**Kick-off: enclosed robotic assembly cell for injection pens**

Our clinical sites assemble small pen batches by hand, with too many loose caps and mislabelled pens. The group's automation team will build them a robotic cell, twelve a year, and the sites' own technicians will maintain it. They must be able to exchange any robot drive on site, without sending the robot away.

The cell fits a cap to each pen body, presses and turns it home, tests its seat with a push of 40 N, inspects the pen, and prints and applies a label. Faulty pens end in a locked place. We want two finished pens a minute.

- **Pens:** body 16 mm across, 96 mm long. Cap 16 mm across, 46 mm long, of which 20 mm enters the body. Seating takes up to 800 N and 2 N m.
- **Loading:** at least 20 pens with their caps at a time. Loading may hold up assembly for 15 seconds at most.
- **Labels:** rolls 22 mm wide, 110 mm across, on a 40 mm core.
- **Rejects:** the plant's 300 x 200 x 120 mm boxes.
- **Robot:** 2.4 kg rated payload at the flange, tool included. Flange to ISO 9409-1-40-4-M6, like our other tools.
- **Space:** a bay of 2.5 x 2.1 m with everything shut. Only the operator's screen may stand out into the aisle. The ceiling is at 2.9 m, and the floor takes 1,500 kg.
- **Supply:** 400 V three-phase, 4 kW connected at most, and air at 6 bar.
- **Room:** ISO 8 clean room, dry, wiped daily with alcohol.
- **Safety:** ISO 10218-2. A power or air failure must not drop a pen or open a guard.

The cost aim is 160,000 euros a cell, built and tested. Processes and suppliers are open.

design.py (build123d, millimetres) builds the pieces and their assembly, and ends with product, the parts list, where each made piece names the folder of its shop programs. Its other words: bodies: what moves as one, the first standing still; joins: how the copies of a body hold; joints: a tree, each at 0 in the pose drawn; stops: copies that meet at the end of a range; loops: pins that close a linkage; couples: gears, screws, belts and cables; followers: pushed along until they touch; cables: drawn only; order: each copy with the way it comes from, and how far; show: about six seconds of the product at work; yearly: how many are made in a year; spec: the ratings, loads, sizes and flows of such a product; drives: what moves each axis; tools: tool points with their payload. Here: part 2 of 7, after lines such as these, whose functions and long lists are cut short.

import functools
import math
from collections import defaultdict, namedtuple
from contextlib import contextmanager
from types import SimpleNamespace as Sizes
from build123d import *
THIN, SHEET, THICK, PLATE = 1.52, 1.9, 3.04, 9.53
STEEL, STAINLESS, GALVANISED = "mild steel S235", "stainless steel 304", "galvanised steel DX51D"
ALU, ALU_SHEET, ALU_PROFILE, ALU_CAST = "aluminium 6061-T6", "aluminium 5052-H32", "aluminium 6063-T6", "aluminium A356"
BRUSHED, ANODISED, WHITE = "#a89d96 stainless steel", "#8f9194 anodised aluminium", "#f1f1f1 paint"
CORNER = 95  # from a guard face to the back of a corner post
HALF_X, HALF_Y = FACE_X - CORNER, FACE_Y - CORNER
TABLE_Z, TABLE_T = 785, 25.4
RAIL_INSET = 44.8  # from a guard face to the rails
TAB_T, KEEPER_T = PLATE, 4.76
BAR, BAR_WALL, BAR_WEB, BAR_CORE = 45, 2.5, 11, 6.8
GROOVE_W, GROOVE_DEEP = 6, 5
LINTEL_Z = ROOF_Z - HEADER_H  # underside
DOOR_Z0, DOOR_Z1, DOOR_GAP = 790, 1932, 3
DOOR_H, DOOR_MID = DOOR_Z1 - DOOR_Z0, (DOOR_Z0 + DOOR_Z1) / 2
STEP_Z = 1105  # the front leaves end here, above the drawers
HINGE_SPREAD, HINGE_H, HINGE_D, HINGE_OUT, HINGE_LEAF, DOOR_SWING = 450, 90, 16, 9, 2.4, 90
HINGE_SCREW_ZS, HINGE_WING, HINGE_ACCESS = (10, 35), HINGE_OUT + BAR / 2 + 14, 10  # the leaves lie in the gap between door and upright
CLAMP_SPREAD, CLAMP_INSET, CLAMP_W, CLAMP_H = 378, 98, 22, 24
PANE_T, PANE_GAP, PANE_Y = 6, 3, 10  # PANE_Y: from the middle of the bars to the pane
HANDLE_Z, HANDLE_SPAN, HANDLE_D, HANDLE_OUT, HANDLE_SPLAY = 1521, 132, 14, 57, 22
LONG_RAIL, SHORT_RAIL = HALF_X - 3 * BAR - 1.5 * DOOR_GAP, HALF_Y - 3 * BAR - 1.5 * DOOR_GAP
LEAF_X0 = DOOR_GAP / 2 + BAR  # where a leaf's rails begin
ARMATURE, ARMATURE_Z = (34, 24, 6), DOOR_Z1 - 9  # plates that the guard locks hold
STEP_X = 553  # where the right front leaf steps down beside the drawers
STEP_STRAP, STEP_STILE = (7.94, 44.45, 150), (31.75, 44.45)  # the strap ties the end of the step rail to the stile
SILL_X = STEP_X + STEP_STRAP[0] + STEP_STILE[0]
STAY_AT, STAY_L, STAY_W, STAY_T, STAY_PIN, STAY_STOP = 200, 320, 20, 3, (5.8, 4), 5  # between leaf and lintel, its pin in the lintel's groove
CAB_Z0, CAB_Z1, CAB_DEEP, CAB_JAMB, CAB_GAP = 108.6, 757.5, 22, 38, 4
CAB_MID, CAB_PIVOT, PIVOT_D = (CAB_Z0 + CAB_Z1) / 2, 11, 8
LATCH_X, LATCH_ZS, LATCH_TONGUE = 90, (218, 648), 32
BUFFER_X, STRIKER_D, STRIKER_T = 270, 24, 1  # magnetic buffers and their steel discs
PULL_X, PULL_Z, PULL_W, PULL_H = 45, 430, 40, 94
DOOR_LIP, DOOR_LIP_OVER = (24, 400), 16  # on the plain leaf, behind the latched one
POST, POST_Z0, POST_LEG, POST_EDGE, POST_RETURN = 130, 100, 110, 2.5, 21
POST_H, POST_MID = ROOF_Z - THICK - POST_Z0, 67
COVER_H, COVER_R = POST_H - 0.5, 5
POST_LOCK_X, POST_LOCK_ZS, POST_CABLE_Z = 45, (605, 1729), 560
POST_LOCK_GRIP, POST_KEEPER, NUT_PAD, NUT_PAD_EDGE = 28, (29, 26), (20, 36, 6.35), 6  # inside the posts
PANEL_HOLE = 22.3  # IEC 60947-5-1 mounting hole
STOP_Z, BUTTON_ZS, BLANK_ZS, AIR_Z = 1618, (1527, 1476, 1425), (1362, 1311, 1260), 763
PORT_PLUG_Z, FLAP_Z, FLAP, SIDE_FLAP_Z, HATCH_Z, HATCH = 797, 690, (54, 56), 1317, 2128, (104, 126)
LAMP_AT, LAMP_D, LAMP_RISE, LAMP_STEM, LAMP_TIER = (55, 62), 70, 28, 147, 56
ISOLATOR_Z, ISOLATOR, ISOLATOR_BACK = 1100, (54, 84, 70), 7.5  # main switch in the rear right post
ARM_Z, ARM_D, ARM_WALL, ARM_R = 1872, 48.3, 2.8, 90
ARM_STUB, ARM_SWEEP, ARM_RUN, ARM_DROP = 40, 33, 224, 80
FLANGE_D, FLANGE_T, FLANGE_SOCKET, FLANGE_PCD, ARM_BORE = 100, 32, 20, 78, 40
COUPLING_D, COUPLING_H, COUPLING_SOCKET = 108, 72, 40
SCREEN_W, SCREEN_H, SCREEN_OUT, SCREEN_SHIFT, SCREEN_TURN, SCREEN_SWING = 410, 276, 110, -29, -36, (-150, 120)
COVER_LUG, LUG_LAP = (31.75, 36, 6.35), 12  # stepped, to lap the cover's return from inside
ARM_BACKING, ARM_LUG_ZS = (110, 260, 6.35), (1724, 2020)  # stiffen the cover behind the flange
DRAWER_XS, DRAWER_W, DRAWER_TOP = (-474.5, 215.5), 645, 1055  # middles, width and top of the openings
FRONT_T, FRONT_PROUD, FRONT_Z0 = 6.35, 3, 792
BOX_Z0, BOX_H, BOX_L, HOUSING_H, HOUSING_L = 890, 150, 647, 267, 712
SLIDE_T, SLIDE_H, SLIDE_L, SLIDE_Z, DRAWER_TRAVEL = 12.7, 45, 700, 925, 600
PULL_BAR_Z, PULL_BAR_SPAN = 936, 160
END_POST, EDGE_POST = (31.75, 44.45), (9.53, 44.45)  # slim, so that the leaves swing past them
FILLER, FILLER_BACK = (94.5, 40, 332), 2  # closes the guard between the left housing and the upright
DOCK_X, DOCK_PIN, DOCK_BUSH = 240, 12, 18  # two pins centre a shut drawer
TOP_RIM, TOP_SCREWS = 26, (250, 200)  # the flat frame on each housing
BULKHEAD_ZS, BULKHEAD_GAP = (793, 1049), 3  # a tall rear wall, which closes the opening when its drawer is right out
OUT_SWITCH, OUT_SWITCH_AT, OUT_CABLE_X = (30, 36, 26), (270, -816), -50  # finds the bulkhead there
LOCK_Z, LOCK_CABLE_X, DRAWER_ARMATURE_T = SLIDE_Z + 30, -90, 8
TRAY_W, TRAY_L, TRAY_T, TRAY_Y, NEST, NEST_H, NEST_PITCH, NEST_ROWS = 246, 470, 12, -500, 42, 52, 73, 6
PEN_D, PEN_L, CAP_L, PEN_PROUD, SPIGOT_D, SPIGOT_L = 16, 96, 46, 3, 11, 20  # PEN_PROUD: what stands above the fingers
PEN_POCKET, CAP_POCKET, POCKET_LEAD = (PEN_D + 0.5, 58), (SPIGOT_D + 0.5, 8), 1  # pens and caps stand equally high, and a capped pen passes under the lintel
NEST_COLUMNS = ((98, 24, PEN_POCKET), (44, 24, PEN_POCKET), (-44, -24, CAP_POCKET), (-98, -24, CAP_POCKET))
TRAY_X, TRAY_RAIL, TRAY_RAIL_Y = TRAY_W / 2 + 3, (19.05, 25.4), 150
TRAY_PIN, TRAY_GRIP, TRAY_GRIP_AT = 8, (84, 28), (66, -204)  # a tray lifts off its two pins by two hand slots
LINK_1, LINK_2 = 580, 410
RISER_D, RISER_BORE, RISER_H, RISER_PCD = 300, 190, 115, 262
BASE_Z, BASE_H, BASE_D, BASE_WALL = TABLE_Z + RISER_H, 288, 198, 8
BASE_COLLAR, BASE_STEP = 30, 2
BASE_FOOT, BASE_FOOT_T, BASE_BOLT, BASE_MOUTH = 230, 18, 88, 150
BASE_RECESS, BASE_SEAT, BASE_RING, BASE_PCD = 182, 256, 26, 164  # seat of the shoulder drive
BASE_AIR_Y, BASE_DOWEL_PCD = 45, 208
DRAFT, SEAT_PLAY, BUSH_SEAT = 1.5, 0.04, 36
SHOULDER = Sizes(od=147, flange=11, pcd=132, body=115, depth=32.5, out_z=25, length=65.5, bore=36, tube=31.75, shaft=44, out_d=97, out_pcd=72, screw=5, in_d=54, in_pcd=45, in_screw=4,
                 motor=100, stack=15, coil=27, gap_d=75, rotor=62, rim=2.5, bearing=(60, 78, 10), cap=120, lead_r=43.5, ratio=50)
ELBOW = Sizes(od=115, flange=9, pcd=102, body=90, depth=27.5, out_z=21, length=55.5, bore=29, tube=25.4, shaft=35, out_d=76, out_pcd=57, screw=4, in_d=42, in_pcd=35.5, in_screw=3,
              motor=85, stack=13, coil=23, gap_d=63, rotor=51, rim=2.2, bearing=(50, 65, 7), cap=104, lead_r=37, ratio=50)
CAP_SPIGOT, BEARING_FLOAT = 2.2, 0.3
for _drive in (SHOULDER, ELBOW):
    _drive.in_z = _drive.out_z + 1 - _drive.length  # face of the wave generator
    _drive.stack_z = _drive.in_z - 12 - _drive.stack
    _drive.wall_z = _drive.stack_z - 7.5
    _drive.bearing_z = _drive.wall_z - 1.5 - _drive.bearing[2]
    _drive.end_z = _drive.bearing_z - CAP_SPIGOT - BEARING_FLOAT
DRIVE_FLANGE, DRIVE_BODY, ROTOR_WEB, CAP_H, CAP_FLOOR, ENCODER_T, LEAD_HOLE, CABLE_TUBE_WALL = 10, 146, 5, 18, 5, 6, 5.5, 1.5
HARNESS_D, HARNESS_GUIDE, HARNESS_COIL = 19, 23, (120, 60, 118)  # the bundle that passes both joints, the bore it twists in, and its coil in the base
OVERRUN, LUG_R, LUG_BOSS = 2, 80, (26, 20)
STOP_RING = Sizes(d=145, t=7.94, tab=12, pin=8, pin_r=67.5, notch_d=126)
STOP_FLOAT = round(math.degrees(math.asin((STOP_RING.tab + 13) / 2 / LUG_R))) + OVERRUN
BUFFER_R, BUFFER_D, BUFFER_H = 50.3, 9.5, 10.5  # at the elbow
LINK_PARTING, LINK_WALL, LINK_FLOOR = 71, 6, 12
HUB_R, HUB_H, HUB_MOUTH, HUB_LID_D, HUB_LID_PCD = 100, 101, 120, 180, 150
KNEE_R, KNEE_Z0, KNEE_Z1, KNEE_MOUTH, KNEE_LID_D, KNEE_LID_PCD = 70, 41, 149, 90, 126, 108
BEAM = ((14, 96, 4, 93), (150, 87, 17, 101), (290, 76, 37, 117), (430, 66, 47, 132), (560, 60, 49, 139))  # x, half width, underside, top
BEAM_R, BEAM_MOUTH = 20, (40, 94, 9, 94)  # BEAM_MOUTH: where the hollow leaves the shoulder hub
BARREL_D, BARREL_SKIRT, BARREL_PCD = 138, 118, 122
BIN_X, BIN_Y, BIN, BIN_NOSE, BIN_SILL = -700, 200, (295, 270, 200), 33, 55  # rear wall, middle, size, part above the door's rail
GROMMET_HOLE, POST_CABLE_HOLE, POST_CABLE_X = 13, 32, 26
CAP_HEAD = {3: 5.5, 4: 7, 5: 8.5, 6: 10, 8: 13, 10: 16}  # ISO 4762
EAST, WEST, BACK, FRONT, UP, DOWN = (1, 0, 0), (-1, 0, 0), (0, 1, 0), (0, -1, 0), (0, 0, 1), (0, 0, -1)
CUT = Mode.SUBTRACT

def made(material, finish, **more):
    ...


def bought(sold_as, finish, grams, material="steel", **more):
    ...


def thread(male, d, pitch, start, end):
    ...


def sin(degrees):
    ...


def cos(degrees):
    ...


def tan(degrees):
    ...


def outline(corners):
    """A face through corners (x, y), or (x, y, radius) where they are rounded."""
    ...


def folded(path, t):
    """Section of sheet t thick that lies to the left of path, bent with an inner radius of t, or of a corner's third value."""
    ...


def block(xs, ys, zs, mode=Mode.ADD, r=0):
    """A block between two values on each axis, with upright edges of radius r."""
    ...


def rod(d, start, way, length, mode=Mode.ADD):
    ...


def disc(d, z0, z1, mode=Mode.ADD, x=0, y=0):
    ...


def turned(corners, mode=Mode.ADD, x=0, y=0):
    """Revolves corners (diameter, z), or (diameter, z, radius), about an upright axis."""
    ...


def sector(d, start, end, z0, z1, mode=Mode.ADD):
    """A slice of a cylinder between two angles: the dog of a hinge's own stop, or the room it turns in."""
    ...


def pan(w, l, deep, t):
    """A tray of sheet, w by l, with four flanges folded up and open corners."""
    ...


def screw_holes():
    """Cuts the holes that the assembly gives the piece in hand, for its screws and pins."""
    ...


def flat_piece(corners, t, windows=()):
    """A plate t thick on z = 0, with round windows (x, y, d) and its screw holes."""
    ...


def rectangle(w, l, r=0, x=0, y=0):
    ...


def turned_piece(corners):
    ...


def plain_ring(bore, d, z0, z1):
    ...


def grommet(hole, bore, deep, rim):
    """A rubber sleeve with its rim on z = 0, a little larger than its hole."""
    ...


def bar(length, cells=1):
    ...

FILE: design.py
def pane(rail, z0, *notch):
    """A pane between the bars, from z0 up; notch: the far corners (x, z) of a stepped cut-out at the foot of the meeting stile."""
    x0, x1, z1 = LEAF_X0 + PANE_GAP, LEAF_X0 + rail - PANE_GAP, DOOR_Z1 - BAR - PANE_GAP
    z0 += BAR + PANE_GAP
    foot, x = [], x0
    for far, z in notch:
        foot, x = [*foot, (x, z, 3), (far, z, 8)], far
    foot.append((x, z0, 3))
    return flat_piece([(x, z - DOOR_MID, r) for x, z, r in [*foot, (x1, z0, 3), (x1, z1, 3), (x0, z1, 3)]], PANE_T)


@made("PC", "clear")
def make_rear_pane():
    return pane(LONG_RAIL, DOOR_Z0)


@made("PC", "clear")
def make_side_pane():
    return pane(SHORT_RAIL, DOOR_Z0)


@made("PC", "clear")
def make_reject_pane():
    return pane(SHORT_RAIL, DOOR_Z0, (BIN_Y + BIN[1] / 2 + 12, TABLE_Z + BIN[2] + 8))


@made("PC", "clear")
def make_front_pane():
    return pane(LONG_RAIL, STEP_Z)


@made("PC", "clear")
def make_stepped_pane():
    return pane(LONG_RAIL, DOOR_Z0, (STEP_X + STEP_STRAP[0] + PANE_GAP, STEP_Z + BAR + PANE_GAP), (SILL_X + PANE_GAP, DRAWER_TOP + BAR + PANE_GAP))


@bought("pane clamp block for 45 mm profile, 6 mm pane", "zinc", 45, "zinc")
def make_pane_clamp():  # drawn with its jaw screwed shut, as one piece
    with BuildPart() as clamp:
        block(CLAMP_W, (-14, 21), (0, CLAMP_H), r=1.5)
        block(CLAMP_W, (PANE_Y, PANE_Y + PANE_T), (PANE_GAP, CLAMP_H), CUT)
        rod(7, (0, -14, CLAMP_H / 2 + 4), BACK, 3, CUT)  # socket of its clamping screw
        screw_holes()
    return clamp.part


GUARD_HINGE = "barrel hinge 90 with concealed leaves, stainless, for 45 mm profile"


@bought(GUARD_HINGE, "#b4b5b6 stainless steel", 115, STAINLESS)
def make_hinge_frame_leaf():
    """Its screws are reached through two holes in the door's stile."""
    with BuildPart() as leaf:
        block((-DOOR_GAP / 2, HINGE_LEAF - DOOR_GAP / 2), (-HINGE_WING, 0), (-HINGE_H / 2, -0.3))
        disc(HINGE_D, -HINGE_H / 2, 0)
        disc(8, 0, 30)
        disc(11, 26, 30)
        screw_holes()
    return leaf.part


@bought(GUARD_HINGE, "#b4b5b6 stainless steel", 90, STAINLESS)
def make_hinge_door_leaf():
    with BuildPart() as leaf:
        block((DOOR_GAP / 2 - HINGE_LEAF, DOOR_GAP / 2), (-HINGE_WING, 0), (0.3, HINGE_H / 2))
        disc(HINGE_D, 0, HINGE_H / 2)
        disc(8.1, 0, 30, CUT)
        disc(11.2, 25.9, 30.1, CUT)
        screw_holes()
    return leaf.part


STAY = "concealed overhead door stay 320, stainless, with an M5 pivot and a pin for a 6 mm groove"


@bought(STAY, "stainless steel", 6, STAINLESS, threads=[thread(True, 5, 0.8, (0, 0, -GROOVE_DEEP), (0, 0, -GROOVE_DEEP - 8))])
def make_stay_pivot():
    with BuildPart() as pivot:
        turned([(0, -GROOVE_DEEP - 8), (5, -GROOVE_DEEP - 8), (5, 0), (14, 0), (14, 0.9), (8, 0.9), (8, STAY_T + 1.1), (13, STAY_T + 1.1), (13, STAY_T + 2.4), (0, STAY_T + 2.4)])
        with BuildSketch(Plane.XY.offset(STAY_T + 2.4)):
            RegularPolygon(2, 6, major_radius=False)
        extrude(amount=-3, mode=CUT)
    return pivot.part


@bought(STAY, "stainless steel", 160, STAINLESS)
def make_stay_arm():
    with BuildPart() as arm:
        with BuildSketch(Plane.XY.offset(1)), Locations((STAY_L / 2, 0)):
            SlotCenterToCenter(STAY_L, STAY_W)
        extrude(amount=STAY_T)
        disc(8.06, 0, STAY_T + 1, CUT)
        disc(STAY_PIN[0], 1, LINTEL_Z - DOOR_Z1 + STAY_PIN[1], x=STAY_L)
    return arm.part


def bow(d, span, out, splay):
    """A bow handle with its feet on z = 0, along y; the bow leans toward +x by splay."""
    tip = (out * sin(splay), out * cos(splay))
    with BuildPart() as handle:
        with BuildLine():
            FilletPolyline((-d * sin(splay), -span / 2, -d * cos(splay)), (tip[0], -span / 2, tip[1]), (tip[0], span / 2, tip[1]), (-d * sin(splay), span / 2, -d * cos(splay)), radius=1.4 * d)
        with BuildSketch(Plane((-d * sin(splay), -span / 2, -d * cos(splay)), z_dir=(sin(splay), 0, cos(splay)))):
            Circle(d / 2)
        sweep()
        split(bisect_by=Plane.XY)
        for y in (-span / 2, span / 2):
            disc(d + 4, 0, 6, y=y)
        screw_holes()
    return handle.part


@bought("angled bow handle, 132 mm centres, stainless", "stainless steel", 190)
def make_door_handle():
    return bow(HANDLE_D, HANDLE_SPAN, HANDLE_OUT, HANDLE_SPLAY)


@bought("guard lock for double doors, permanent magnet of 1000 N that 24 V releases, with escape release and two safety outputs", "#2a2a2c plastic", 650, "PA6")
def make_guard_lock():
    with BuildPart() as lock:
        block(84, (0, 32), (-34, 45), r=2)
        block(84, (0, ARMATURE[2]), (-34, 0), CUT)
        screw_holes()
    return lock.part


@bought("armature plate with coded target, for a magnetic lock", "nickel", 34)
def make_lock_armature():
    return flat_piece(rectangle(*ARMATURE[:2], 2, y=-4), ARMATURE[2])


# ======== Cabinet doors: the pan opens toward +z, y is up


def cabinet_door(half, latched):
    w, h = half - CAB_JAMB - 1.5 * CAB_GAP, CAB_Z1 - CAB_Z0
    edge = w / 2 + CAB_GAP / 2  # the middle of the side; the hinge is at -x
    with BuildPart() as door:
        pan(w, h, CAB_DEEP, THIN)
        if latched:
            for z in LATCH_ZS:
                disc(PANEL_HOLE, 0, THIN, CUT, edge - LATCH_X, z - CAB_MID)
            with Locations((edge - PULL_X, PULL_Z - CAB_MID)):
                Box(PULL_W - 6, PULL_H - 6, 2 * THIN, mode=CUT)
        screw_holes()
    return door.part


@made(STAINLESS, BRUSHED)
def make_long_latched_door():
    return cabinet_door(HALF_X, True)


@made(STAINLESS, BRUSHED)
def make_long_plain_door():
    return cabinet_door(HALF_X, False)


@made(STAINLESS, BRUSHED)
def make_short_latched_door():
    return cabinet_door(HALF_Y, True)


@made(STAINLESS, BRUSHED)
def make_short_plain_door():
    return cabinet_door(HALF_Y, False)


@made(STAINLESS, BRUSHED)
def make_door_lip():
    return flat_piece(rectangle(*DOOR_LIP, 3), THIN)


@bought("recessed pull 94 x 40, self-adhesive flange", "#6f7173 plastic", 25, "ABS")
def make_recessed_pull():
    with BuildPart() as pull:
        block(PULL_W, PULL_H, (0, 1.5), r=1.5)
        block(PULL_W - 6.4, PULL_H - 6.4, (-16, 0), r=1)
        block(PULL_W - 10, PULL_H - 10, (-14, 2), CUT, r=1)
    return pull.part


BARREL_THREAD = [thread(True, 22, 1.5, (0, 0, 0), (0, 0, -16))]
LATCH = "quarter-turn latch M22, stainless, grip 50"


@bought(LATCH, "stainless steel", 70, threads=BARREL_THREAD)
def make_latch_housing():
    with BuildPart() as housing:
        turned([(12.1, -44), (20, -44), (20, -16), (22, -16), (22, 0), (30, 0), (28, 5), (12.1, 5)])
        sector(17, 0, 180, -44, -40, CUT)
    return housing.part


@bought(LATCH, "stainless steel", 45, threads=[thread(False, 6, 1, (0, 0, -RAIL_INSET - 3.8), (0, 0, -36))])
def make_latch_spindle():
    with BuildPart() as spindle:
        turned([(0, -RAIL_INSET), (12, -RAIL_INSET), (12, 5), (16, 5), (16, 7), (0, 7)])
        sector(16.6, 0, 90, -44, -40)
        block(8, 8, (7, 12))  # square for the key
        block(8, 8, (-RAIL_INSET - 3.8, -RAIL_INSET))  # square for the tongue
        disc(6, -RAIL_INSET - 3.8, -36, CUT)
    return spindle.part


@bought("latch tongue 32, stainless", "stainless steel", 20)
def make_latch_tongue():
    with BuildPart() as tongue:
        block((-9, LATCH_TONGUE), 18, (0, 4), r=4)
        block(8.05, 8.05, (0, 4), CUT)
    return tongue.part


@bought("star grip 48 for a square key of 8, push-on", "stainless steel", 60)
def make_latch_grip():
    with BuildPart() as grip:
        disc(18, 0, 10)
        disc(48, 10, 20)
        with Locations((0, 0, 15)), PolarLocations(27, 7):
            Cylinder(7, 10, mode=CUT)
        block(8, 8, (0, 5), CUT)
    return grip.part


@bought("door buffer 20 x 42 with a 40 N holding magnet and M6 stud", "black rubber", 22, "rubber", threads=[thread(True, 6, 1, (0, 0, 0), (0, 0, -10))])
def make_door_buffer():
    return turned_piece([(0, -10), (6, -10), (6, 0), (20, 0), (18, RAIL_INSET - THIN - STRIKER_T), (0, RAIL_INSET - THIN - STRIKER_T)])


@bought("self-adhesive steel striker disc 24 for a magnet", "zinc steel", 3.5)
def make_striker():
    return turned_piece([(0, 0), (STRIKER_D, 0), (STRIKER_D, STRIKER_T), (0, STRIKER_T)])


def pivot_screw(length):
    """An M10 thread of that length below z = 0, and a plain pin above."""
    with BuildPart() as screw:
        turned([(0, -length), (10, -length), (10, 0), (PIVOT_D, 0), (PIVOT_D, 8), (PIVOT_D - 2, 10), (0, 10)])
        with BuildSketch(Plane.XY.offset(-length)):
            RegularPolygon(2.5, 6, major_radius=False)
        extrude(amount=5, mode=CUT)
    return screw.part


@bought("pivot screw M10 x 24 with a pin of 8 and a locking patch", "stainless steel", 18, threads=[thread(True, 10, 1.5, (0, 0, 0), (0, 0, -24))])
def make_upper_pivot():
    return pivot_screw(24)


@bought("pivot screw M10 x 10 with a pin of 8 and a locking patch", "stainless steel", 9, threads=[thread(True, 10, 1.5, (0, 0, 0), (0, 0, -10))])
def make_lower_pivot():
    return pivot_screw(10)


# ======== Corner posts. The origin is the inner corner, at the post's foot.


@made(STAINLESS, BRUSHED)
def make_post_back():
    with BuildPart() as back:
        extrude(folded([(0, POST_LEG), (0, 0), (POST_LEG, 0)], SHEET), POST_H, dir=UP)
        rod(POST_CABLE_HOLE, (POST_CABLE_X, 0, POST_CABLE_Z - POST_Z0), BACK, SHEET, CUT)  # cable ways
        rod(POST_CABLE_HOLE, (0, POST_CABLE_X, POST_CABLE_Z - POST_Z0), EAST, SHEET, CUT)
        screw_holes()
    return back.part


@bought("cable grommet 32, EPDM, push-in", "black rubber", 3, "rubber")
def make_post_grommet():
    return grommet(POST_CABLE_HOLE, 26, 5, 5)


@made(STAINLESS, "stainless steel")
def make_post_keeper():
    return flat_piece(rectangle(*POST_KEEPER), KEEPER_T)


@made(STAINLESS, "stainless steel")
def make_nut_pad():
    """Gives a screw in the post's thin sheet a full thread."""
    return flat_piece(rectangle(*NUT_PAD[:2], x=NUT_PAD_EDGE - NUT_PAD[0] / 2), NUT_PAD[2])


@made(STAINLESS, BRUSHED)
def make_cover_lug():
    (wide, high, t), tip = COVER_LUG, NUT_PAD_EDGE + LUG_LAP
    with BuildPart() as lug:
        block((tip - wide, tip), high, (0, t))
        block((NUT_PAD_EDGE, tip), high, (0, POST_EDGE), CUT)
        screw_holes()
    return lug.part


@made(STAINLESS, BRUSHED)
def make_cabinet_jamb():
    return flat_piece(rectangle(CAB_JAMB, CAB_Z1 - POST_Z0), SHEET)


@made(STAINLESS, "stainless steel")
def make_post_cap():
    with BuildPart() as cap:
        block((0, POST), (0, POST), (0, THICK), r=3)
        block((18, POST - 18), (18, POST - 18), (0, THICK), CUT, r=4)
    return cap.part


def post_fittings(sx, sy):
    """What sits in the 22 mm holes of a cover's front or rear face: piece, distance from the inner edge, height."""
    fittings = [("Emergency stop", POST_MID, STOP_Z), ("Post lock", POST_LOCK_X, POST_LOCK_ZS[0])]
    if (sx, sy) != (-1, -1):
        fittings += [("Post lock", POST_LOCK_X + 7, POST_LOCK_ZS[1])]
    if sy < 0:
        fittings += [("Blanking plug", POST_MID, PORT_PLUG_Z), ("Air coupling", POST_MID, AIR_Z)]
    if (sx, sy) == (1, 1):
        fittings += [("Isolator handle", POST_MID, ISOLATOR_Z)]
    if (sx, sy) == (1, -1):
        fittings += [*(("Push button", POST_MID, z) for z in BUTTON_ZS), *(("Blanking plug", POST_MID, z) for z in BLANK_ZS)]
    return fittings


def post_cover(sx, sy):
    path = [(POST - POST_RETURN, POST_EDGE), (POST, POST_EDGE), (POST, POST), (POST_EDGE, POST), (POST_EDGE, POST - POST_RETURN)]
    with BuildPart() as cover:
        extrude(folded([(sx * x, sy * y, COVER_R) for x, y in path][::sx * sy], SHEET), COVER_H, dir=UP)
        for _, x, z in post_fittings(sx, sy):
            rod(PANEL_HOLE, (sx * x, sy * POST, z - POST_Z0), (0, -sy, 0), SHEET, CUT)
        if sy < 0:
            block((sx * (POST_MID - 16), sx * (POST_MID + 16)), (sy * POST, sy * (POST - SHEET)), (FLAP_Z - POST_Z0 - 14, FLAP_Z - POST_Z0 + 14), CUT)
        block((sx * POST, sx * (POST - SHEET)), (sy * (POST_MID - 34), sy * (POST_MID + 34)), (HATCH_Z - POST_Z0 - 45, HATCH_Z - POST_Z0 + 45), CUT)
        if (sx, sy) == (-1, -1):
            rod(ARM_BORE, (sx * POST_MID, sy * POST, ARM_Z - POST_Z0), BACK, SHEET, CUT)
        screw_holes()
    return cover.part


@made(STAINLESS, BRUSHED)
def make_screen_post_cover():
    return post_cover(-1, -1)


@made(STAINLESS, BRUSHED)
def make_button_post_cover():
    return post_cover(1, -1)


@made(STAINLESS, BRUSHED)
def make_rear_left_post_cover():
    return post_cover(-1, 1)


@made(STAINLESS, BRUSHED)
def make_rear_right_post_cover():
    return post_cover(1, 1)


@bought("weld-on cover hinge 36, stainless", "#77797b stainless steel", 40, STAINLESS)
def make_post_hinge():  # the covers swing on it for service; it is drawn shut, as one piece
    with BuildPart() as hinge:
        block((CORNER + 2.5, POST - 1), (-3, 0), 36)
        block((POST_LEG + 1, POST - 2 * SHEET), (0, POST_EDGE), 36)
        disc(9, -18, 18, x=POST - 1, y=-3)
        screw_holes()
    return hinge.part


@made(STAINLESS, BRUSHED)
def make_post_hatch():
    return flat_piece(rectangle(*HATCH, 5), THIN)


@made(STAINLESS, BRUSHED)
def make_port_flap():
    return flat_piece(rectangle(*FLAP, 4), THIN)


def panel_fitting(front, deep):
    """A fitting for a 22 mm hole: front is its outline above the panel, deep its length behind."""
    # Buttons and couplings are drawn at rest, each as one piece
    return turned_piece([(0, -deep), (19, -deep), (19, -16), (22, -16), (22, 0), *front])


@bought("emergency stop mushroom 33 for a 22 mm hole, twist release, 2 NC, 24 V", "#e0140f plastic", 60, "PA6", threads=BARREL_THREAD)
def make_emergency_stop():
    return panel_fitting([(22, 1), (28, 1), (28, 22), (24, 22), (24, 26), (33, 26), (33, 44, 6), (0, 44)], 47)


@bought("emergency stop legend disc 90", "#e6d80c plastic", 8, "PC")
def make_stop_disc():
    return plain_ring(PANEL_HOLE, 90, 0, 1)


@bought("red rotary handle for a main isolator, padlockable, for a 22 mm hole", "#e0140f plastic", 70, "PA6", threads=BARREL_THREAD)
def make_isolator_handle():
    barrel = panel_fitting([(64, 0), (64, 14, 3), (0, 14)], 18)
    with BuildPart() as handle:
        add(barrel)
        block(14, 58, (14, 34), r=4)
        rod(8, (-7, 18, 24), EAST, 14, CUT)  # for the padlock
    return handle.part


@bought("main isolator 3 pole and neutral 400 V 25 A, centre mounting, with terminal covers", "#c9c9c4 plastic", 260, "PA6", threads=[thread(False, 22, 1.5, (0, 0, 0), (0, 0, -10))])
def make_isolator():
    w, h, deep = ISOLATOR
    with BuildPart() as switch:
        block(w, h, (-deep, 0), r=2)
        disc(22, -12, 0, CUT)
    return switch.part


@bought("illuminated push button 22 mm, 24 V, 1 NO, stainless", "stainless steel", 45, threads=BARREL_THREAD)
def make_push_button():
    return panel_fitting([(29, 0), (29, 13, 1.5), (23, 13), (23, 12), (0, 12)], 45)


@bought("blanking plug 22 mm, stainless", "#86888a stainless steel", 18, threads=BARREL_THREAD)
def make_blanking_plug():
    return panel_fitting([(29, 0), (29, 3, 1), (0, 3)], 18)


@bought("cam lock M22 with round head, grip 28", "chrome", 70, "zinc", threads=[*BARREL_THREAD, thread(False, 6, 1, (0, 0, -POST_LOCK_GRIP - 3.8), (0, 0, 9 - POST_LOCK_GRIP))])
def make_post_lock():  # its core turns with a key; it is drawn locked, as one piece
    barrel = panel_fitting([(30, 0), (28, 5, 1.5), (15, 5), (15, 1), (7, 1), (7, 5), (0, 5)], POST_LOCK_GRIP)
    with BuildPart() as lock:
        add(barrel)
        block(8, 8, (-POST_LOCK_GRIP - 3.8, -POST_LOCK_GRIP))  # square for the tongue
        disc(6, -POST_LOCK_GRIP - 3.8, 9 - POST_LOCK_GRIP, CUT)
    return lock.part


@bought("self-sealing bulkhead air coupling G1/4, M22", "nickel", 90, "brass", threads=BARREL_THREAD)
def make_air_coupling():
    return panel_fitting([(25, 0), (25, 7), (16, 7), (16, 20), (23, 22), (23, 30), (25, 30), (25, 48), (12, 48), (12, 30), (0, 30)], 26)


@made(STAINLESS, BRUSHED)
def make_lamp_bracket():
    with BuildPart() as bracket:
        extrude(Plane.YZ * folded([(LAMP_AT[1] - 8, 0), (LAMP_AT[1] - 8, LAMP_RISE), (-36, LAMP_RISE)], THICK), 38, both=True)
        screw_holes()
    return bracket.part


STACK_LIGHT = "stack light 70 mm, 24 V, red, amber and green LED, on a stem"

@bought(STACK_LIGHT, "#4b4d50 plastic", 260, "PC")
def make_lamp_stem():
    return turned_piece([(14, 0), (72, 0), (72, 14, 3), (32, 16), (32, 22), (25, 22), (25, 105), (62, 105), (LAMP_D - 2, LAMP_STEM - 10), (LAMP_D, LAMP_STEM - 10), (LAMP_D, LAMP_STEM), (0, LAMP_STEM), (0, LAMP_STEM - 20), (14, LAMP_STEM - 20)])


def lamp_lens():
    return turned_piece([(0, 0), (LAMP_D - 1, 0), (LAMP_D - 1, LAMP_TIER - 11), (0, LAMP_TIER - 11)])


@bought(STACK_LIGHT, "#0bd012 plastic", 60, "PC")
def make_green_lamp():
    return lamp_lens()


@bought(STACK_LIGHT, "#e87408 plastic", 60, "PC")
def make_amber_lamp():
    return lamp_lens()


@bought(STACK_LIGHT, "#ee0808 plastic", 60, "PC")
def make_red_lamp():
    return lamp_lens()


@bought(STACK_LIGHT, "#4b4d50 plastic", 20, "PC")
def make_lamp_ring():
    return turned_piece([(0, 0), (LAMP_D, 0), (LAMP_D, 11, 1.5), (0, 11)])


# ======== Screen arm. The tube leaves the post along -y, sweeps to the left and turns down.


@made(STAINLESS, "stainless steel")
def make_arm_flange():
    return turned_piece([(ARM_BORE, 0), (FLANGE_D, 0), (FLANGE_D, FLANGE_T - 2), (FLANGE_D - 4, FLANGE_T), (ARM_D + 1.4, FLANGE_T), (ARM_D + 0.4, FLANGE_T - 0.5), (ARM_D + 0.4, FLANGE_T - FLANGE_SOCKET), (ARM_BORE, FLANGE_T - FLANGE_SOCKET)])


@made(STAINLESS, "stainless steel")
def make_arm_backing():
    return flat_piece(rectangle(*ARM_BACKING[:2], 3), ARM_BACKING[2], [(0, 0, ARM_BORE)])


def arm_corners():
    knee = Vector(0, -ARM_STUB - ARM_R * tan(ARM_SWEEP / 2), 0)
    top = knee + Vector(-sin(ARM_SWEEP), -cos(ARM_SWEEP), 0) * (ARM_R * tan(ARM_SWEEP / 2) + ARM_RUN + ARM_R)
    return [Vector(0, 0, 0), knee, top, top - Vector(0, 0, ARM_R + ARM_DROP)]


@made(STAINLESS, "stainless steel")
def make_screen_arm():
    with BuildPart() as arm:
        with BuildLine():
            FilletPolyline(*arm_corners(), radius=ARM_R)
        with BuildSketch(Plane.XZ):
            Circle(ARM_D / 2)
            Circle(ARM_D / 2 - ARM_WALL, mode=CUT)
        sweep()
    return arm.part


COUPLING = "swivel coupling for 48 mm support tube, with friction brake and stops"


@bought(COUPLING, "#c4c5c6 paint", 620, "aluminium")
def make_coupling_head():
    with BuildPart() as head:
        turned([(ARM_BORE, -40), (76, -40), (76, -34), (60, -34), (60, -22), (COUPLING_D - 6, -22), (COUPLING_D - 6, -16), (80, -4), (78, COUPLING_SOCKET, 7), (ARM_D + 0.3, COUPLING_SOCKET), (ARM_D + 0.3, 0), (ARM_BORE, 0)])
        sector(72, 0, 60, -34, -28)
        disc(ARM_BORE, -40, 0, CUT)
        screw_holes()
    return head.part


@bought(COUPLING, "#c4c5c6 paint", 700, "aluminium", threads=[thread(False, 42, 1.5, (0, 0, -COUPLING_H - 14), (0, 0, -COUPLING_H + 10))])
def make_coupling_swivel():
    with BuildPart() as swivel:
        turned([(42, -COUPLING_H - 14), (COUPLING_D - 10, -COUPLING_H - 14), (COUPLING_D, -COUPLING_H, 3), (COUPLING_D, -22.3, 2), (60.1, -22.3), (60.1, -34), (76.2, -34), (76.2, -40.2), (42, -40.2)])
        sector(72.4, -SCREEN_SWING[1], 60 - SCREEN_SWING[0], -34.1, -27.8, CUT)
        rod(12, (-COUPLING_D / 2 + 2, 0, -36), WEST, 12)  # brake screw
        rod(24, (-COUPLING_D / 2 - 10, 0, -36), WEST, 7)
    return swivel.part


PANEL_PC = "touch panel 15.6 inch, 24 V 40 W, for a support arm"
SCREEN_TOP = -COUPLING_H - 13


@bought(PANEL_PC, "#3d464c paint", 5200, "aluminium", threads=[thread(True, 42, 1.5, (0, 0, -COUPLING_H - 14), (0, 0, -COUPLING_H + 8))])
def make_screen_housing():
    x, z = SCREEN_SHIFT, SCREEN_TOP - SCREEN_H / 2
    with BuildPart() as housing:
        with BuildSketch(Plane.XZ.offset(SCREEN_OUT)), Locations((x, z)):
            RectangleRounded(SCREEN_W, SCREEN_H, 4)
        extrude(amount=-24)
        for y, w, h in ((SCREEN_OUT - 24, 270, 200), (-34, 150, 120)):
            with BuildSketch(Plane.XZ.offset(y)), Locations((x if y > 0 else 0, z)):
                RectangleRounded(w, h, 12)
        loft()
        disc(42, z, -COUPLING_H + 8)
        disc(28, z + 20, 0, CUT)
        block((x - SCREEN_W / 2 + 25.5, x + SCREEN_W / 2 - 25.5), (-SCREEN_OUT, 2 - SCREEN_OUT), (z - SCREEN_H / 2 + 27.5, z + SCREEN_H / 2 - 31.5), CUT)
    return housing.part


@bought(PANEL_PC, "#eef0f4 plastic", 400, "glass")
def make_screen_glass():
    x, z = SCREEN_SHIFT, SCREEN_TOP - SCREEN_H / 2
    with BuildPart() as glass:
        block((x - SCREEN_W / 2 + 27, x + SCREEN_W / 2 - 27), (0.3 - SCREEN_OUT, 2 - SCREEN_OUT), (z - SCREEN_H / 2 + 29, z + SCREEN_H / 2 - 33))
    return glass.part


# ======== Drawers


@made(ALU_PROFILE, ANODISED)
def make_drawer_post():
    return bar(DRAWER_TOP - TABLE_Z)


@made(ALU, ANODISED)
def make_drawer_end_post():
    with BuildPart() as post:
        block(*END_POST, (0, DRAWER_TOP - TABLE_Z))
        screw_holes()
    return post.part


@made(ALU, ANODISED)
def make_drawer_edge_post():
    with BuildPart() as post:
        block(*EDGE_POST, (0, DRAWER_TOP + BAR - TABLE_Z))
        screw_holes()
    return post.part


@made(ALU_PROFILE, ANODISED)
def make_drawer_lintel():
    return bar(2 * DRAWER_W + BAR + END_POST[0])


@made(STAINLESS, "#77797b stainless steel")
def make_guard_filler():
    wide, leg, high = FILLER
    with BuildPart() as filler:
        extrude(folded([(-wide, 0), (0, 0), (0, leg)], SHEET), high, dir=UP)
        screw_holes()
    return filler.part


@made(ALU, "aluminium")
def make_housing_side():
    return flat_piece(rectangle(HOUSING_L, HOUSING_H, y=HOUSING_H / 2), PLATE)


@made(ALU, "aluminium")
def make_housing_back():
    return flat_piece(rectangle(DRAWER_W + 2 * PLATE, HOUSING_H, y=HOUSING_H / 2), PLATE)


@made(STAINLESS, BRUSHED)
def make_drawer_box():
    with BuildPart() as box:
        pan(DRAWER_W - 2 * SLIDE_T, BOX_L, BOX_H, SHEET)
        screw_holes()
    return box.part


@made(ALU, ANODISED)
def make_drawer_front():
    return flat_piece(rectangle(DRAWER_W - 4, DRAWER_TOP - 5 - FRONT_Z0, 8), FRONT_T)


@bought("bow handle, 160 mm centres, stainless", "stainless steel", 150)
def make_drawer_handle():
    return bow(12, PULL_BAR_SPAN, 50, 0)


SLIDE = "telescopic slide 45 x 700, stainless, 600 mm travel, 45 kg"  # its middle rail is left out


@bought(SLIDE, "stainless steel", 610)
def make_slide_channel():
    with BuildPart() as channel:
        block((0, SLIDE_L), SLIDE_H, (0, SLIDE_T - 1))
        block((0, SLIDE_L - 6), SLIDE_H - 12, (5.5, SLIDE_T), CUT)
        block((SLIDE_L - 46 - DRAWER_TRAVEL, SLIDE_L - 6), SLIDE_H - 5, (5.5, 9.5), CUT)
        screw_holes()
    return channel.part


@bought(SLIDE, "stainless steel", 440)
def make_slide_runner():
    with BuildPart() as runner:
        block((0, SLIDE_L - 6), SLIDE_H - 12.1, (5.55, SLIDE_T))
        block((SLIDE_L - 46, SLIDE_L - 6), SLIDE_H - 5.1, (5.55, 9.45))
        screw_holes()
    return runner.part


@bought("drawer guard lock, permanent magnet of 500 N that 24 V releases, with two safety outputs", "#4a4c50 plastic", 420, "PA6")
def make_drawer_lock():
    with BuildPart() as lock:
        block(130, 44, (0, 62), r=3)
        disc(24, 62, HOUSING_L + BAR + FRONT_PROUD - FRONT_T - BOX_L - DRAWER_ARMATURE_T)
        screw_holes()
    return lock.part


@bought("armature disc 24, M5, for a magnetic lock", "nickel", 27)
def make_drawer_armature():
    return turned_piece([(0, 0), (24, 0), (24, DRAWER_ARMATURE_T), (0, DRAWER_ARMATURE_T)])


DOCK_GAP = HOUSING_L + BAR + FRONT_PROUD - FRONT_T - BOX_L  # from the housing's back to a shut drawer


@bought("docking pin 12 with a conical tip, on a post with an M8 stud, hardened", "bright steel", 280, threads=[thread(True, 8, 1.25, (0, 0, 0), (0, 0, -9))])
def make_docking_pin():
    with BuildPart() as pin:
        turned([(0, -9), (8, -9), (8, 0), (20, 0), (20, DOCK_GAP - 6), (DOCK_PIN, DOCK_GAP - 6), (DOCK_PIN, DOCK_GAP + 10), (DOCK_PIN - 6, DOCK_GAP + DOCK_BUSH), (0, DOCK_GAP + DOCK_BUSH)])
        for side in (-1, 1):
            block((side * 8.5, side * 10), 20, (20, 36), CUT)  # spanner flats
    return pin.part


@bought("docking bush 12, M22, bronze", "brass", 45, "bronze", threads=BARREL_THREAD)
def make_docking_bush():
    bore = DOCK_PIN + 0.1
    return turned_piece([(bore, -16), (22, -16), (22, 0), (29, 0), (29, 3), (bore + 4, 3), (bore, 1)])


@made(STAINLESS, "#e4e4e4 stainless steel")
def make_housing_top():
    wide = DRAWER_W + 2 * PLATE
    with BuildPart() as frame:
        block(wide, (0, HOUSING_L + PLATE), (0, THICK), r=2)
        block(wide - 2 * TOP_RIM, (TOP_RIM, HOUSING_L + PLATE - TOP_RIM), (0, THICK), CUT, r=4)
        screw_holes()
    return frame.part


@made(STAINLESS, BRUSHED)
def make_drawer_bulkhead():
    """Notched for the slides, with windows for the lock's armature and the docking bushes; y is up."""
    (low, high), x, notch = BULKHEAD_ZS, DRAWER_W / 2 - BULKHEAD_GAP, SLIDE_H / 2 + BULKHEAD_GAP
    side = [(x, low, 3), (x, SLIDE_Z - notch, 2), (x - SLIDE_T, SLIDE_Z - notch, 2), (x - SLIDE_T, SLIDE_Z + notch, 2), (x, SLIDE_Z + notch, 2), (x, high, 3)]
    corners = [*side, *((-u, z, r) for u, z, r in reversed(side))]
    return flat_piece([(u, z - LOCK_Z, r) for u, z, r in corners], THICK, [(u, 0, 36) for u in (-DOCK_X, 0, DOCK_X)])


@bought("inductive safety switch 24 V, range 12 mm, two safety outputs", "#e8c51a plastic", 80, "PBT")
def make_drawer_switch():
    return module(*OUT_SWITCH)


@made(ALU, "aluminium")
def make_tray_rail():
    with BuildPart() as rail:
        block(2 * TRAY_X + 100, TRAY_RAIL[0], (0, TRAY_RAIL[1]))
        screw_holes()
    return rail.part


@bought("locating pin 8 with a conical tip and a knurled press shank for a hole of 6, stainless", "stainless steel", 7)
def make_tray_pin():
    return turned_piece([(0, -10), (5.4, -10), (6.08, -9.5), (6.08, 0), (TRAY_PIN - 0.1, 0), (TRAY_PIN - 0.1, 6), (TRAY_PIN - 4, TRAY_T), (0, TRAY_T)])


def tray_grips():
    return [rectangle(*TRAY_GRIP, TRAY_GRIP[1] / 2 - 2, side * TRAY_GRIP_AT[0], side * TRAY_GRIP_AT[1]) for side in (-1, 1)]


def nest_places(columns=NEST_COLUMNS):
    return [(x, shift + NEST_PITCH * (row - (NEST_ROWS - 1) / 2)) for x, shift, _ in columns for row in range(NEST_ROWS)]


@made("acetal (POM)", "#8d8d8b plastic")
def make_tray():
    with BuildPart() as tray:
        block(TRAY_W, TRAY_L, (0, TRAY_T), r=8)
        with BuildSketch(Plane.XY.offset(TRAY_T)), Locations(*nest_places()):
            RectangleRounded(NEST - 2, NEST, 3)
        extrude(amount=NEST_H)
        for column in NEST_COLUMNS:
            with Locations(Plane.XY.offset(TRAY_T + NEST_H)), Locations(*nest_places([column])):
                CounterSinkHole(column[2][0] / 2, column[2][0] / 2 + POCKET_LEAD, column[2][1], 90)
        for corners in tray_grips():
            extrude(outline(corners), TRAY_T, dir=UP, mode=CUT)
        screw_holes()
    return tray.part


@bought("injection pen body", "#d9d9d9 plastic", 14, "PP", prop=True)
def make_pen():
    return turned_piece([(0, 0), (PEN_D - 2, 0), (PEN_D, 1), (PEN_D, PEN_L), (SPIGOT_D, PEN_L), (SPIGOT_D, PEN_L - SPIGOT_L - 1), (0, PEN_L - SPIGOT_L - 1)])


@bought("injection pen cap", "#d9d9d9 plastic", 5, "PP", prop=True)
def make_pen_cap():
    return turned_piece([(0, 0), (SPIGOT_D - 2, 0), (SPIGOT_D, 1), (SPIGOT_D, SPIGOT_L), (PEN_D, SPIGOT_L), (PEN_D, CAP_L - 0.5), (PEN_D - 1, CAP_L), (0, CAP_L)])


# ======== Robot: base


@made(ALU, "#4a4a4c anodised aluminium")
def make_robot_riser():
    return turned_piece([(RISER_BORE, 0), (RISER_D, 0), (RISER_D, RISER_H - 1), (RISER_D - 2, RISER_H), (RISER_BORE, RISER_H)])


def base_outside():
    with BuildPart() as base:
        extrude(Pos(0, 0, BASE_FOOT_T) * -outline(rectangle(BASE_FOOT, BASE_FOOT, 27)), BASE_FOOT_T, taper=DRAFT)
        root, neck, step = BASE_D + 2 * (BASE_H - BASE_FOOT_T) * tan(DRAFT) + 2 * BASE_STEP, BASE_D + 2 * BASE_COLLAR * tan(DRAFT), BASE_H - BASE_COLLAR
        turned([(0, BASE_FOOT_T), (root + 12, BASE_FOOT_T), (root, BASE_FOOT_T, 5), (neck + 2 * BASE_STEP, step - BASE_STEP), (neck, step), (BASE_D, BASE_H), (0, BASE_H)])
    return base.part


def base_room(bore, past=0):
    """The cored inside, up through the drive's bore; past: how far it runs on beyond the ends."""
    root, top = BASE_D + 2 * (BASE_H - BASE_FOOT_T) * tan(DRAFT) - 2 * BASE_WALL, BASE_SEAT - BASE_RING
    with BuildPart() as room:
        turned([(0, -past), (BASE_MOUTH, -past), (BASE_MOUTH, BASE_FOOT_T - 4), (root, BASE_FOOT_T - 4, 10), (BASE_D - 2 * BASE_WALL, top, 10), (bore, top), (bore, BASE_H + past), (0, BASE_H + past)])
    return room.part


@made("cast iron", WHITE)
def make_robot_base():
    outside, room = base_outside(), base_room(DRIVE_BODY + 1)
    with BuildPart() as base:
        add(outside)
        add(room, mode=CUT)
        disc(BASE_RECESS, BASE_SEAT, BASE_H, CUT)
        screw_holes()
    return base.part


@made(ALU_SHEET, "aluminium")
def make_connector_plate():
    with BuildPart() as plate:
        disc(RISER_BORE - 6, 0, THICK)
        for y in (0, BASE_AIR_Y):
            disc(PANEL_HOLE, 0, THICK, CUT, y=y)
        screw_holes()
    return plate.part


@bought("keyed bulkhead connector M22 for power and signals, 630 V 15 A", "nickel", 90, "brass", threads=BARREL_THREAD)
def make_base_connector():
    return panel_fitting([(32, 0), (32, 30), (26, 30), (26, 14), (0, 14)], 24)


@bought("face lip seal 182, NBR", "black rubber", 30, "rubber NBR")
def make_shoulder_seal():
    return turned_piece([(BASE_RECESS - 8, -11), (BASE_RECESS + 0.4, -11), (BASE_RECESS + 0.4, -3), (BASE_RECESS + 2, 0.5), (BASE_RECESS - 1, 0.5), (BASE_RECESS - 8, -6)])  # the lip is pressed back by 0.5


@bought("face lip seal 118, NBR", "black rubber", 14, "rubber NBR")
def make_elbow_seal():
    return turned_piece([(BARREL_SKIRT - 7, -7), (BARREL_SKIRT + 0.4, -7), (BARREL_SKIRT + 0.4, -2), (BARREL_SKIRT + 1, 0.4), (BARREL_SKIRT - 2, 0.4), (BARREL_SKIRT - 7, -4)])  # the lip is pressed back by 0.4


# ======== Robot: joint drives. The output looks toward +z, the motor lies below the reducer.


def reducer_housing(d):
    with BuildPart() as housing:
        turned([(d.shaft + 0.9, -d.depth), (d.body - 1.6, -d.depth), (d.body, 0.8 - d.depth), (d.body, 0), (d.od, 0), (d.od, d.flange), (d.body, d.flange),
                (d.body, d.out_z - 1), (d.out_d + 0.2, d.out_z - 1), (d.out_d + 0.2, 2.2), (d.shaft + 0.9, 2.2)])
        screw_holes()
    return housing.part


def reducer_output(d):
    return turned_piece([(d.shaft + 0.2, 2.3), (d.out_d, 2.3), (d.out_d, d.out_z - 0.5), (d.out_d - 1, d.out_z), (d.shaft + 0.2, d.out_z)])


def wave_generator(d):
    return turned_piece([(d.bore, d.in_z), (d.in_d, d.in_z), (d.in_d, -d.depth - 0.4), (d.shaft, -d.depth - 0.4), (d.shaft, d.out_z + 1), (d.bore, d.out_z + 1)])


def stator(d):
    """The lamination stack, with its end windings."""
    over, z0, z1, coil = (d.coil - d.stack) / 2, d.stack_z, d.stack_z + d.stack, d.motor - 2 * d.rim - 2
    return turned_piece([(d.gap_d + 2, z0 - over, 2), (coil, z0 - over, 2), (coil, z0), (d.motor, z0), (d.motor, z1), (coil, z1), (coil, z1 + over, 2), (d.gap_d + 2, z1 + over, 2),
                         (d.gap_d + 2, z1), (d.gap_d, z1), (d.gap_d, z0), (d.gap_d + 2, z0)])


def rotor(d):
    return plain_ring(d.rotor, d.gap_d - 1.2, d.stack_z, d.stack_z + d.stack)


def rotor_shaft(d):
    """Pilot and web for the wave generator, bonded seat of the rotor, then one seat for bearing and encoder ring."""
    seat, top, end, room = d.bearing[0] + 0.01, d.in_z + 3, d.end_z - ENCODER_T, d.in_pcd + CAP_HEAD[d.in_screw] + 2
    return turned_piece([(room, end), (seat - 1, end), (seat, end + 0.5), (seat, d.bearing_z + d.bearing[2]), (d.rotor - 0.04, d.bearing_z + d.bearing[2]), (d.rotor - 0.04, d.stack_z + d.stack), (d.rotor + 5, d.stack_z + d.stack), (d.rotor + 5, top),
                         (d.in_d + 1, top), (d.in_d + 0.04, top - 0.5), (d.in_d + 0.04, d.in_z), (d.bore, d.in_z), (d.bore, d.in_z - ROTOR_WEB), (room, d.in_z - ROTOR_WEB)])


def housing_bore(d):
    """Down from the reducer's seat: its pilot, the stator's seat and shoulder, the end wall and the bearing's sliding seat, which also centres the cap."""
    seat, neck, pilot, bond = d.bearing[1] + 0.02, d.bearing[1] - 6, d.body + 0.04, d.motor + 0.05
    return [(pilot + 1.6, 0), (pilot, -0.8), (pilot, -d.depth - 1), (bond + 1.6, -d.depth - 1), (bond, -d.depth - 1.8), (bond, d.stack_z), (d.motor - 2 * d.rim, d.stack_z), (d.motor - 2 * d.rim, d.wall_z),
            (neck, d.wall_z), (neck, d.bearing_z + d.bearing[2]), (seat, d.bearing_z + d.bearing[2]), (seat, d.end_z + 0.5), (seat + 1, d.end_z)]


def bearing_ring(sizes, outer, z):
    """A sealed ball bearing: its balls, drawn as one rib in the inner race, and its seals are counted to the outer ring."""
    bore, d, wide = sizes
    race, top, low, high = bore + 0.32 * (d - bore), z + wide, z + wide / 3, z + 2 * wide / 3
    if outer:
        return turned_piece([(race + 0.4, z), (d - 0.6, z), (d, z + 0.3), (d, top - 0.3), (d - 0.6, top), (race + 0.4, top), (race + 0.4, high), (race - 1.4, high), (race - 1.4, low), (race + 0.4, low)])
    return turned_piece([(bore, z), (race, z), (race, low - 0.03), (race - 1.46, low - 0.03), (race - 1.46, high + 0.03), (race, high + 0.03), (race, top), (bore, top)])


def encoder_ring(d):
    return plain_ring(d.bearing[0] + 0.05, d.bearing[0] + 4, d.end_z - ENCODER_T, d.bearing_z)


def encoder_reader(d):
    return plain_ring(d.bore + 4, d.bearing[0] + 12, d.end_z - CAP_H + CAP_FLOOR, d.end_z - ENCODER_T - 0.4)


def drive_cap(d):
    """Its spigot enters the bearing's seat, and its bore centres the encoder's reader."""
    floor, top, spigot, room = d.end_z - CAP_H, d.end_z + CAP_SPIGOT, d.bearing[1] - 0.02, d.bearing[0] + 12.04
    return turned_piece([(d.tube + 1.1, floor), (d.cap - 1.6, floor), (d.cap, floor + 0.8), (d.cap, d.end_z), (spigot, d.end_z), (spigot, top - 0.3), (spigot - 0.6, top), (room + 0.6, top), (room, top - 0.3),
                         (room, floor + CAP_FLOOR), (d.tube + 0.1, floor + CAP_FLOOR), (d.tube + 0.1, floor + 0.5)])


def cable_tube(d):
    """Lines the spinning bore; it is bonded into the cap."""
    return plain_ring(d.tube - 2 * CABLE_TUBE_WALL, d.tube, d.end_z - CAP_H, d.out_z + 3)


REDUCER_32 = "strain wave reducer, hollow unit 32, 50 to 1, 76 N m, bore 36"
REDUCER_25 = "strain wave reducer, hollow unit 25, 50 to 1, 39 N m, bore 29"
MOTOR_100 = "frameless servo motor 100 x 15, bore 62, 2.4 N m, 3000 rpm, 750 W, 325 V"
MOTOR_85 = "frameless servo motor 85 x 13, bore 51, 1.3 N m, 3000 rpm, 400 W, 325 V"
BEARING_60, BEARING_50 = "sealed ball bearing 6812, 60 x 78 x 10, 11.4 kN", "sealed ball bearing 6810, 50 x 65 x 7, 6.1 kN"
ENCODER_60, ENCODER_50 = (f"magnetic safety encoder ring and reader, bore {bore}, absolute 17 bit, multi-turn 16 bit by a battery-free counter, 5 V" for bore in (60, 50))


@bought(REDUCER_32, "grey steel", 3060, "alloy steel")
def make_shoulder_reducer():
    return reducer_housing(SHOULDER)


@bought(REDUCER_32, "bright steel", 900, "bearing steel")
def make_shoulder_output():
    return reducer_output(SHOULDER)


@bought(REDUCER_32, "bright steel", 400, "alloy steel")
def make_shoulder_wave_generator():
    return wave_generator(SHOULDER)


@bought(MOTOR_100, "copper", 510, "laminated silicon steel")
def make_shoulder_stator():
    return stator(SHOULDER)


@bought(MOTOR_100, "nickel", 177)
def make_shoulder_rotor():
    return rotor(SHOULDER)


@made("steel C45", "blackened steel")
def make_shoulder_rotor_shaft():
    return rotor_shaft(SHOULDER)


@made(ALU, "aluminium")
def make_shoulder_housing():
    flange = BASE_RECESS - 0.1
    return turned_piece([*housing_bore(SHOULDER), (DRIVE_BODY - 2, SHOULDER.end_z), (DRIVE_BODY, SHOULDER.end_z + 1), (DRIVE_BODY, -DRIVE_FLANGE), (flange - 1.6, -DRIVE_FLANGE), (flange, 0.8 - DRIVE_FLANGE), (flange, 0)])


@bought(BEARING_60, "bright steel", 66, "bearing steel")
def make_shoulder_bearing_outer():
    return bearing_ring(SHOULDER.bearing, True, SHOULDER.bearing_z)


@bought(BEARING_60, "bright steel", 37, "bearing steel")
def make_shoulder_bearing_inner():
    return bearing_ring(SHOULDER.bearing, False, SHOULDER.bearing_z)


@bought(ENCODER_60, "blackened steel", 36)
def make_shoulder_encoder_ring():
    return encoder_ring(SHOULDER)


@bought(ENCODER_60, "green plastic", 35, "FR4")
def make_shoulder_encoder():
    return encoder_reader(SHOULDER)


@made(ALU, "aluminium")
def make_shoulder_cap():
    return drive_cap(SHOULDER)


@made(ALU, "aluminium")
def make_shoulder_cable_tube():
    return cable_tube(SHOULDER)


@bought(REDUCER_25, "grey steel", 1450, "alloy steel")
def make_elbow_reducer():
    return reducer_housing(ELBOW)


@bought(REDUCER_25, "bright steel", 450, "bearing steel")
def make_elbow_output():
    return reducer_output(ELBOW)


@bought(REDUCER_25, "bright steel", 190, "alloy steel")
def make_elbow_wave_generator():
    return wave_generator(ELBOW)


@bought(MOTOR_85, "copper", 330, "laminated silicon steel")
def make_elbow_stator():
    return stator(ELBOW)


@bought(MOTOR_85, "nickel", 100)
def make_elbow_rotor():
    return rotor(ELBOW)


@made("steel C45", "blackened steel")
def make_elbow_rotor_shaft():
    return rotor_shaft(ELBOW)


@made(ALU, WHITE)
def make_elbow_housing():
    skirt = ELBOW.out_z - 2
    return turned_piece([*housing_bore(ELBOW), (BARREL_D, ELBOW.end_z), (BARREL_D, skirt - 1.5), (BARREL_D - 3, skirt), (BARREL_SKIRT + 1, skirt), (BARREL_SKIRT, skirt - 0.5), (BARREL_SKIRT, 0)])


@bought(BEARING_50, "bright steel", 33, "bearing steel")
def make_elbow_bearing_outer():
    return bearing_ring(ELBOW.bearing, True, ELBOW.bearing_z)


@bought(BEARING_50, "bright steel", 19, "bearing steel")
def make_elbow_bearing_inner():
    return bearing_ring(ELBOW.bearing, False, ELBOW.bearing_z)


@bought(ENCODER_50, "blackened steel", 30)
def make_elbow_encoder_ring():
    return encoder_ring(ELBOW)


@bought(ENCODER_50, "green plastic", 28, "FR4")
def make_elbow_encoder():
    return encoder_reader(ELBOW)


@made(ALU, "aluminium")
def make_elbow_cap():
    return drive_cap(ELBOW)


@made(ALU, "aluminium")
def make_elbow_cable_tube():
    return cable_tube(ELBOW)


@made(STEEL, "zinc steel")
def make_stop_ring():
    """Its tab points along +x, and the notch for its pin lies opposite."""
    r, half = STOP_RING, STOP_FLOAT + math.degrees(math.asin(STOP_RING.pin / 2 / STOP_RING.pin_r))
    with BuildPart() as ring:
        disc(r.d, 0, r.t)
        sector(r.d + 2, 180 - half, 180 + half, 0, r.t, CUT)
        disc(r.notch_d, 0, r.t)
        block((0, LUG_R + 5), r.tab, (0, r.t))
        disc(SHOULDER.body + 0.3, 0, r.t, CUT)
    return ring.part


@bought("stop pin with a polyurethane sleeve 9.5 and an M5 stud", "black plastic", 5, threads=[thread(True, 5, 0.8, (0, 0, 0), (0, 0, -7))])
def make_elbow_buffer():
    with BuildPart() as buffer:
        turned([(0, -7), (5, -7), (5, 0), (BUFFER_D, 0), (BUFFER_D, BUFFER_H, 1), (0, BUFFER_H)])
        with BuildSketch(Plane.XY.offset(BUFFER_H)):
            RegularPolygon(1.5, 6, major_radius=False)
        extrude(amount=-3, mode=CUT)
    return buffer.part


# The harness is held at the base connector, in the shoulder hub and on the elbow's cap. The shoulder winds up two loose turns in the base, 950 mm in all;
# the elbow twists the 800 mm that lie slack along the inner link and in its guide. Both stay under 190 degrees a metre.


@bought("slit cable guide bush 29, bore 23, EPDM", "black rubber", 3.5, "rubber")
def make_shoulder_guide():
    return grommet(SHOULDER.tube - 2 * CABLE_TUBE_WALL, HARNESS_GUIDE, 8, 5)


@bought("slit cable clamp bush 50 for a bundle of 19, EPDM", "black rubber", 21, "rubber")
def make_shoulder_clamp():
    return grommet(SHOULDER.shaft + 6, HARNESS_D, 8, 5)


@bought("slit cable guide bush 41, bore 23, EPDM", "black rubber", 12, "rubber")
def make_elbow_guide():
    return grommet(ELBOW.shaft + 6, HARNESS_GUIDE, 8, 5)


@bought("slit cable clamp bush 22 for a bundle of 19, EPDM", "black rubber", 2, "rubber")
def make_elbow_clamp():
    return grommet(ELBOW.tube - 2 * CABLE_TUBE_WALL, HARNESS_D, 8, 5)


# ======== Robot: inner link, a cored casting. x runs from the shoulder to the elbow.


def beam(rows, wall=0):
    """A loft through rounded sections whose sides lean in from the parting."""
    with BuildPart() as body:
        for x, half, z0, z1 in rows:
            low, high = (half - wall - abs(z - LINK_PARTING) * tan(2 * DRAFT) for z in (z0, z1))
            side = [(low, z0 + wall, BEAM_R - wall), (half - wall, LINK_PARTING), (high, z1 - wall, BEAM_R - wall)]
            with BuildSketch(Plane.YZ.offset(x)):
                add(outline(side + [(-y, *rest) for y, *rest in reversed(side)]))
        loft()
    return body.part


def hub_corners(r, z0, z1, low, high):
    """A hub that is widest at the parting, with its edges rounded by low and high."""
    return [(0, z0), (2 * (r - (LINK_PARTING - z0) * tan(DRAFT)), z0, low), (2 * r, LINK_PARTING), (2 * (r - (z1 - LINK_PARTING) * tan(DRAFT)), z1, high), (0, z1)]


@functools.cache
def link_outside():
    middle = beam(BEAM)
    with BuildPart() as link:
        add(middle)
        turned(hub_corners(HUB_R, 0, HUB_H, 3, 8))
        turned(hub_corners(KNEE_R, KNEE_Z0, KNEE_Z1, 5, 3), x=LINK_1)
    return link.part


@functools.cache
def link_room(past=0):
    """The cored inside, with a mouth and a cable hole in each hub; past: how far these run on beyond the faces."""
    middle = beam([BEAM_MOUTH, *BEAM[1:]], LINK_WALL)
    with BuildPart() as room:
        add(middle)
        floor, roof = LINK_FLOOR + 2, HUB_H - 12
        turned([(0, -past), (SHOULDER.shaft + 6, -past), (SHOULDER.shaft + 6, floor), (SHOULDER.out_d, floor, 4), (SHOULDER.out_d + 20, LINK_WALL, 10), (2 * HUB_R - 17, LINK_WALL, 6), (2 * HUB_R - 17, roof, 6), (HUB_MOUTH, roof), (HUB_MOUTH, HUB_H + past), (0, HUB_H + past)])
        disc(LUG_BOSS[0], 0, LUG_BOSS[1], CUT, x=-LUG_R)
        floor, roof = KNEE_Z0 + 13, KNEE_Z1 - LINK_FLOOR - 2
        turned([(0, KNEE_Z0 - past), (KNEE_MOUTH, KNEE_Z0 - past), (KNEE_MOUTH, floor), (2 * KNEE_R - 17, floor, 5), (2 * KNEE_R - 17, roof, 5), (ELBOW.shaft + 6, roof), (ELBOW.shaft + 6, KNEE_Z1 + past), (0, KNEE_Z1 + past)], x=LINK_1)
    return room.part


@made(ALU_CAST, WHITE)
def make_inner_link():
    outside, room = link_outside(), link_room(1)
    with BuildPart() as link:
        add(outside)
        add(room, mode=CUT)
        disc(SHOULDER.out_pcd + 18, LINK_FLOOR, LINK_FLOOR + 4, CUT)  # spot faces for the reducers' screws
        disc(ELBOW.out_pcd + 15, KNEE_Z1 - LINK_FLOOR - 4, KNEE_Z1 - LINK_FLOOR, CUT, x=LINK_1)
        screw_holes()
    return link.part


@made(ALU, WHITE)
def make_shoulder_lid():
    return turned_piece([(0, -3), (HUB_MOUTH - 4, -3), (HUB_MOUTH - 3, -2.5), (HUB_MOUTH - 3, 0), (HUB_LID_D, 0), (HUB_LID_D, 2), (HUB_LID_D - 16, 9, 14), (0, 9)])


@made(ALU, WHITE)
def make_elbow_lid():
    return turned_piece([(0, -3), (KNEE_MOUTH - 4, -3), (KNEE_MOUTH - 3, -2.5), (KNEE_MOUTH - 3, 0), (KNEE_LID_D, 0), (KNEE_LID_D, 8, 3), (0, 8)])
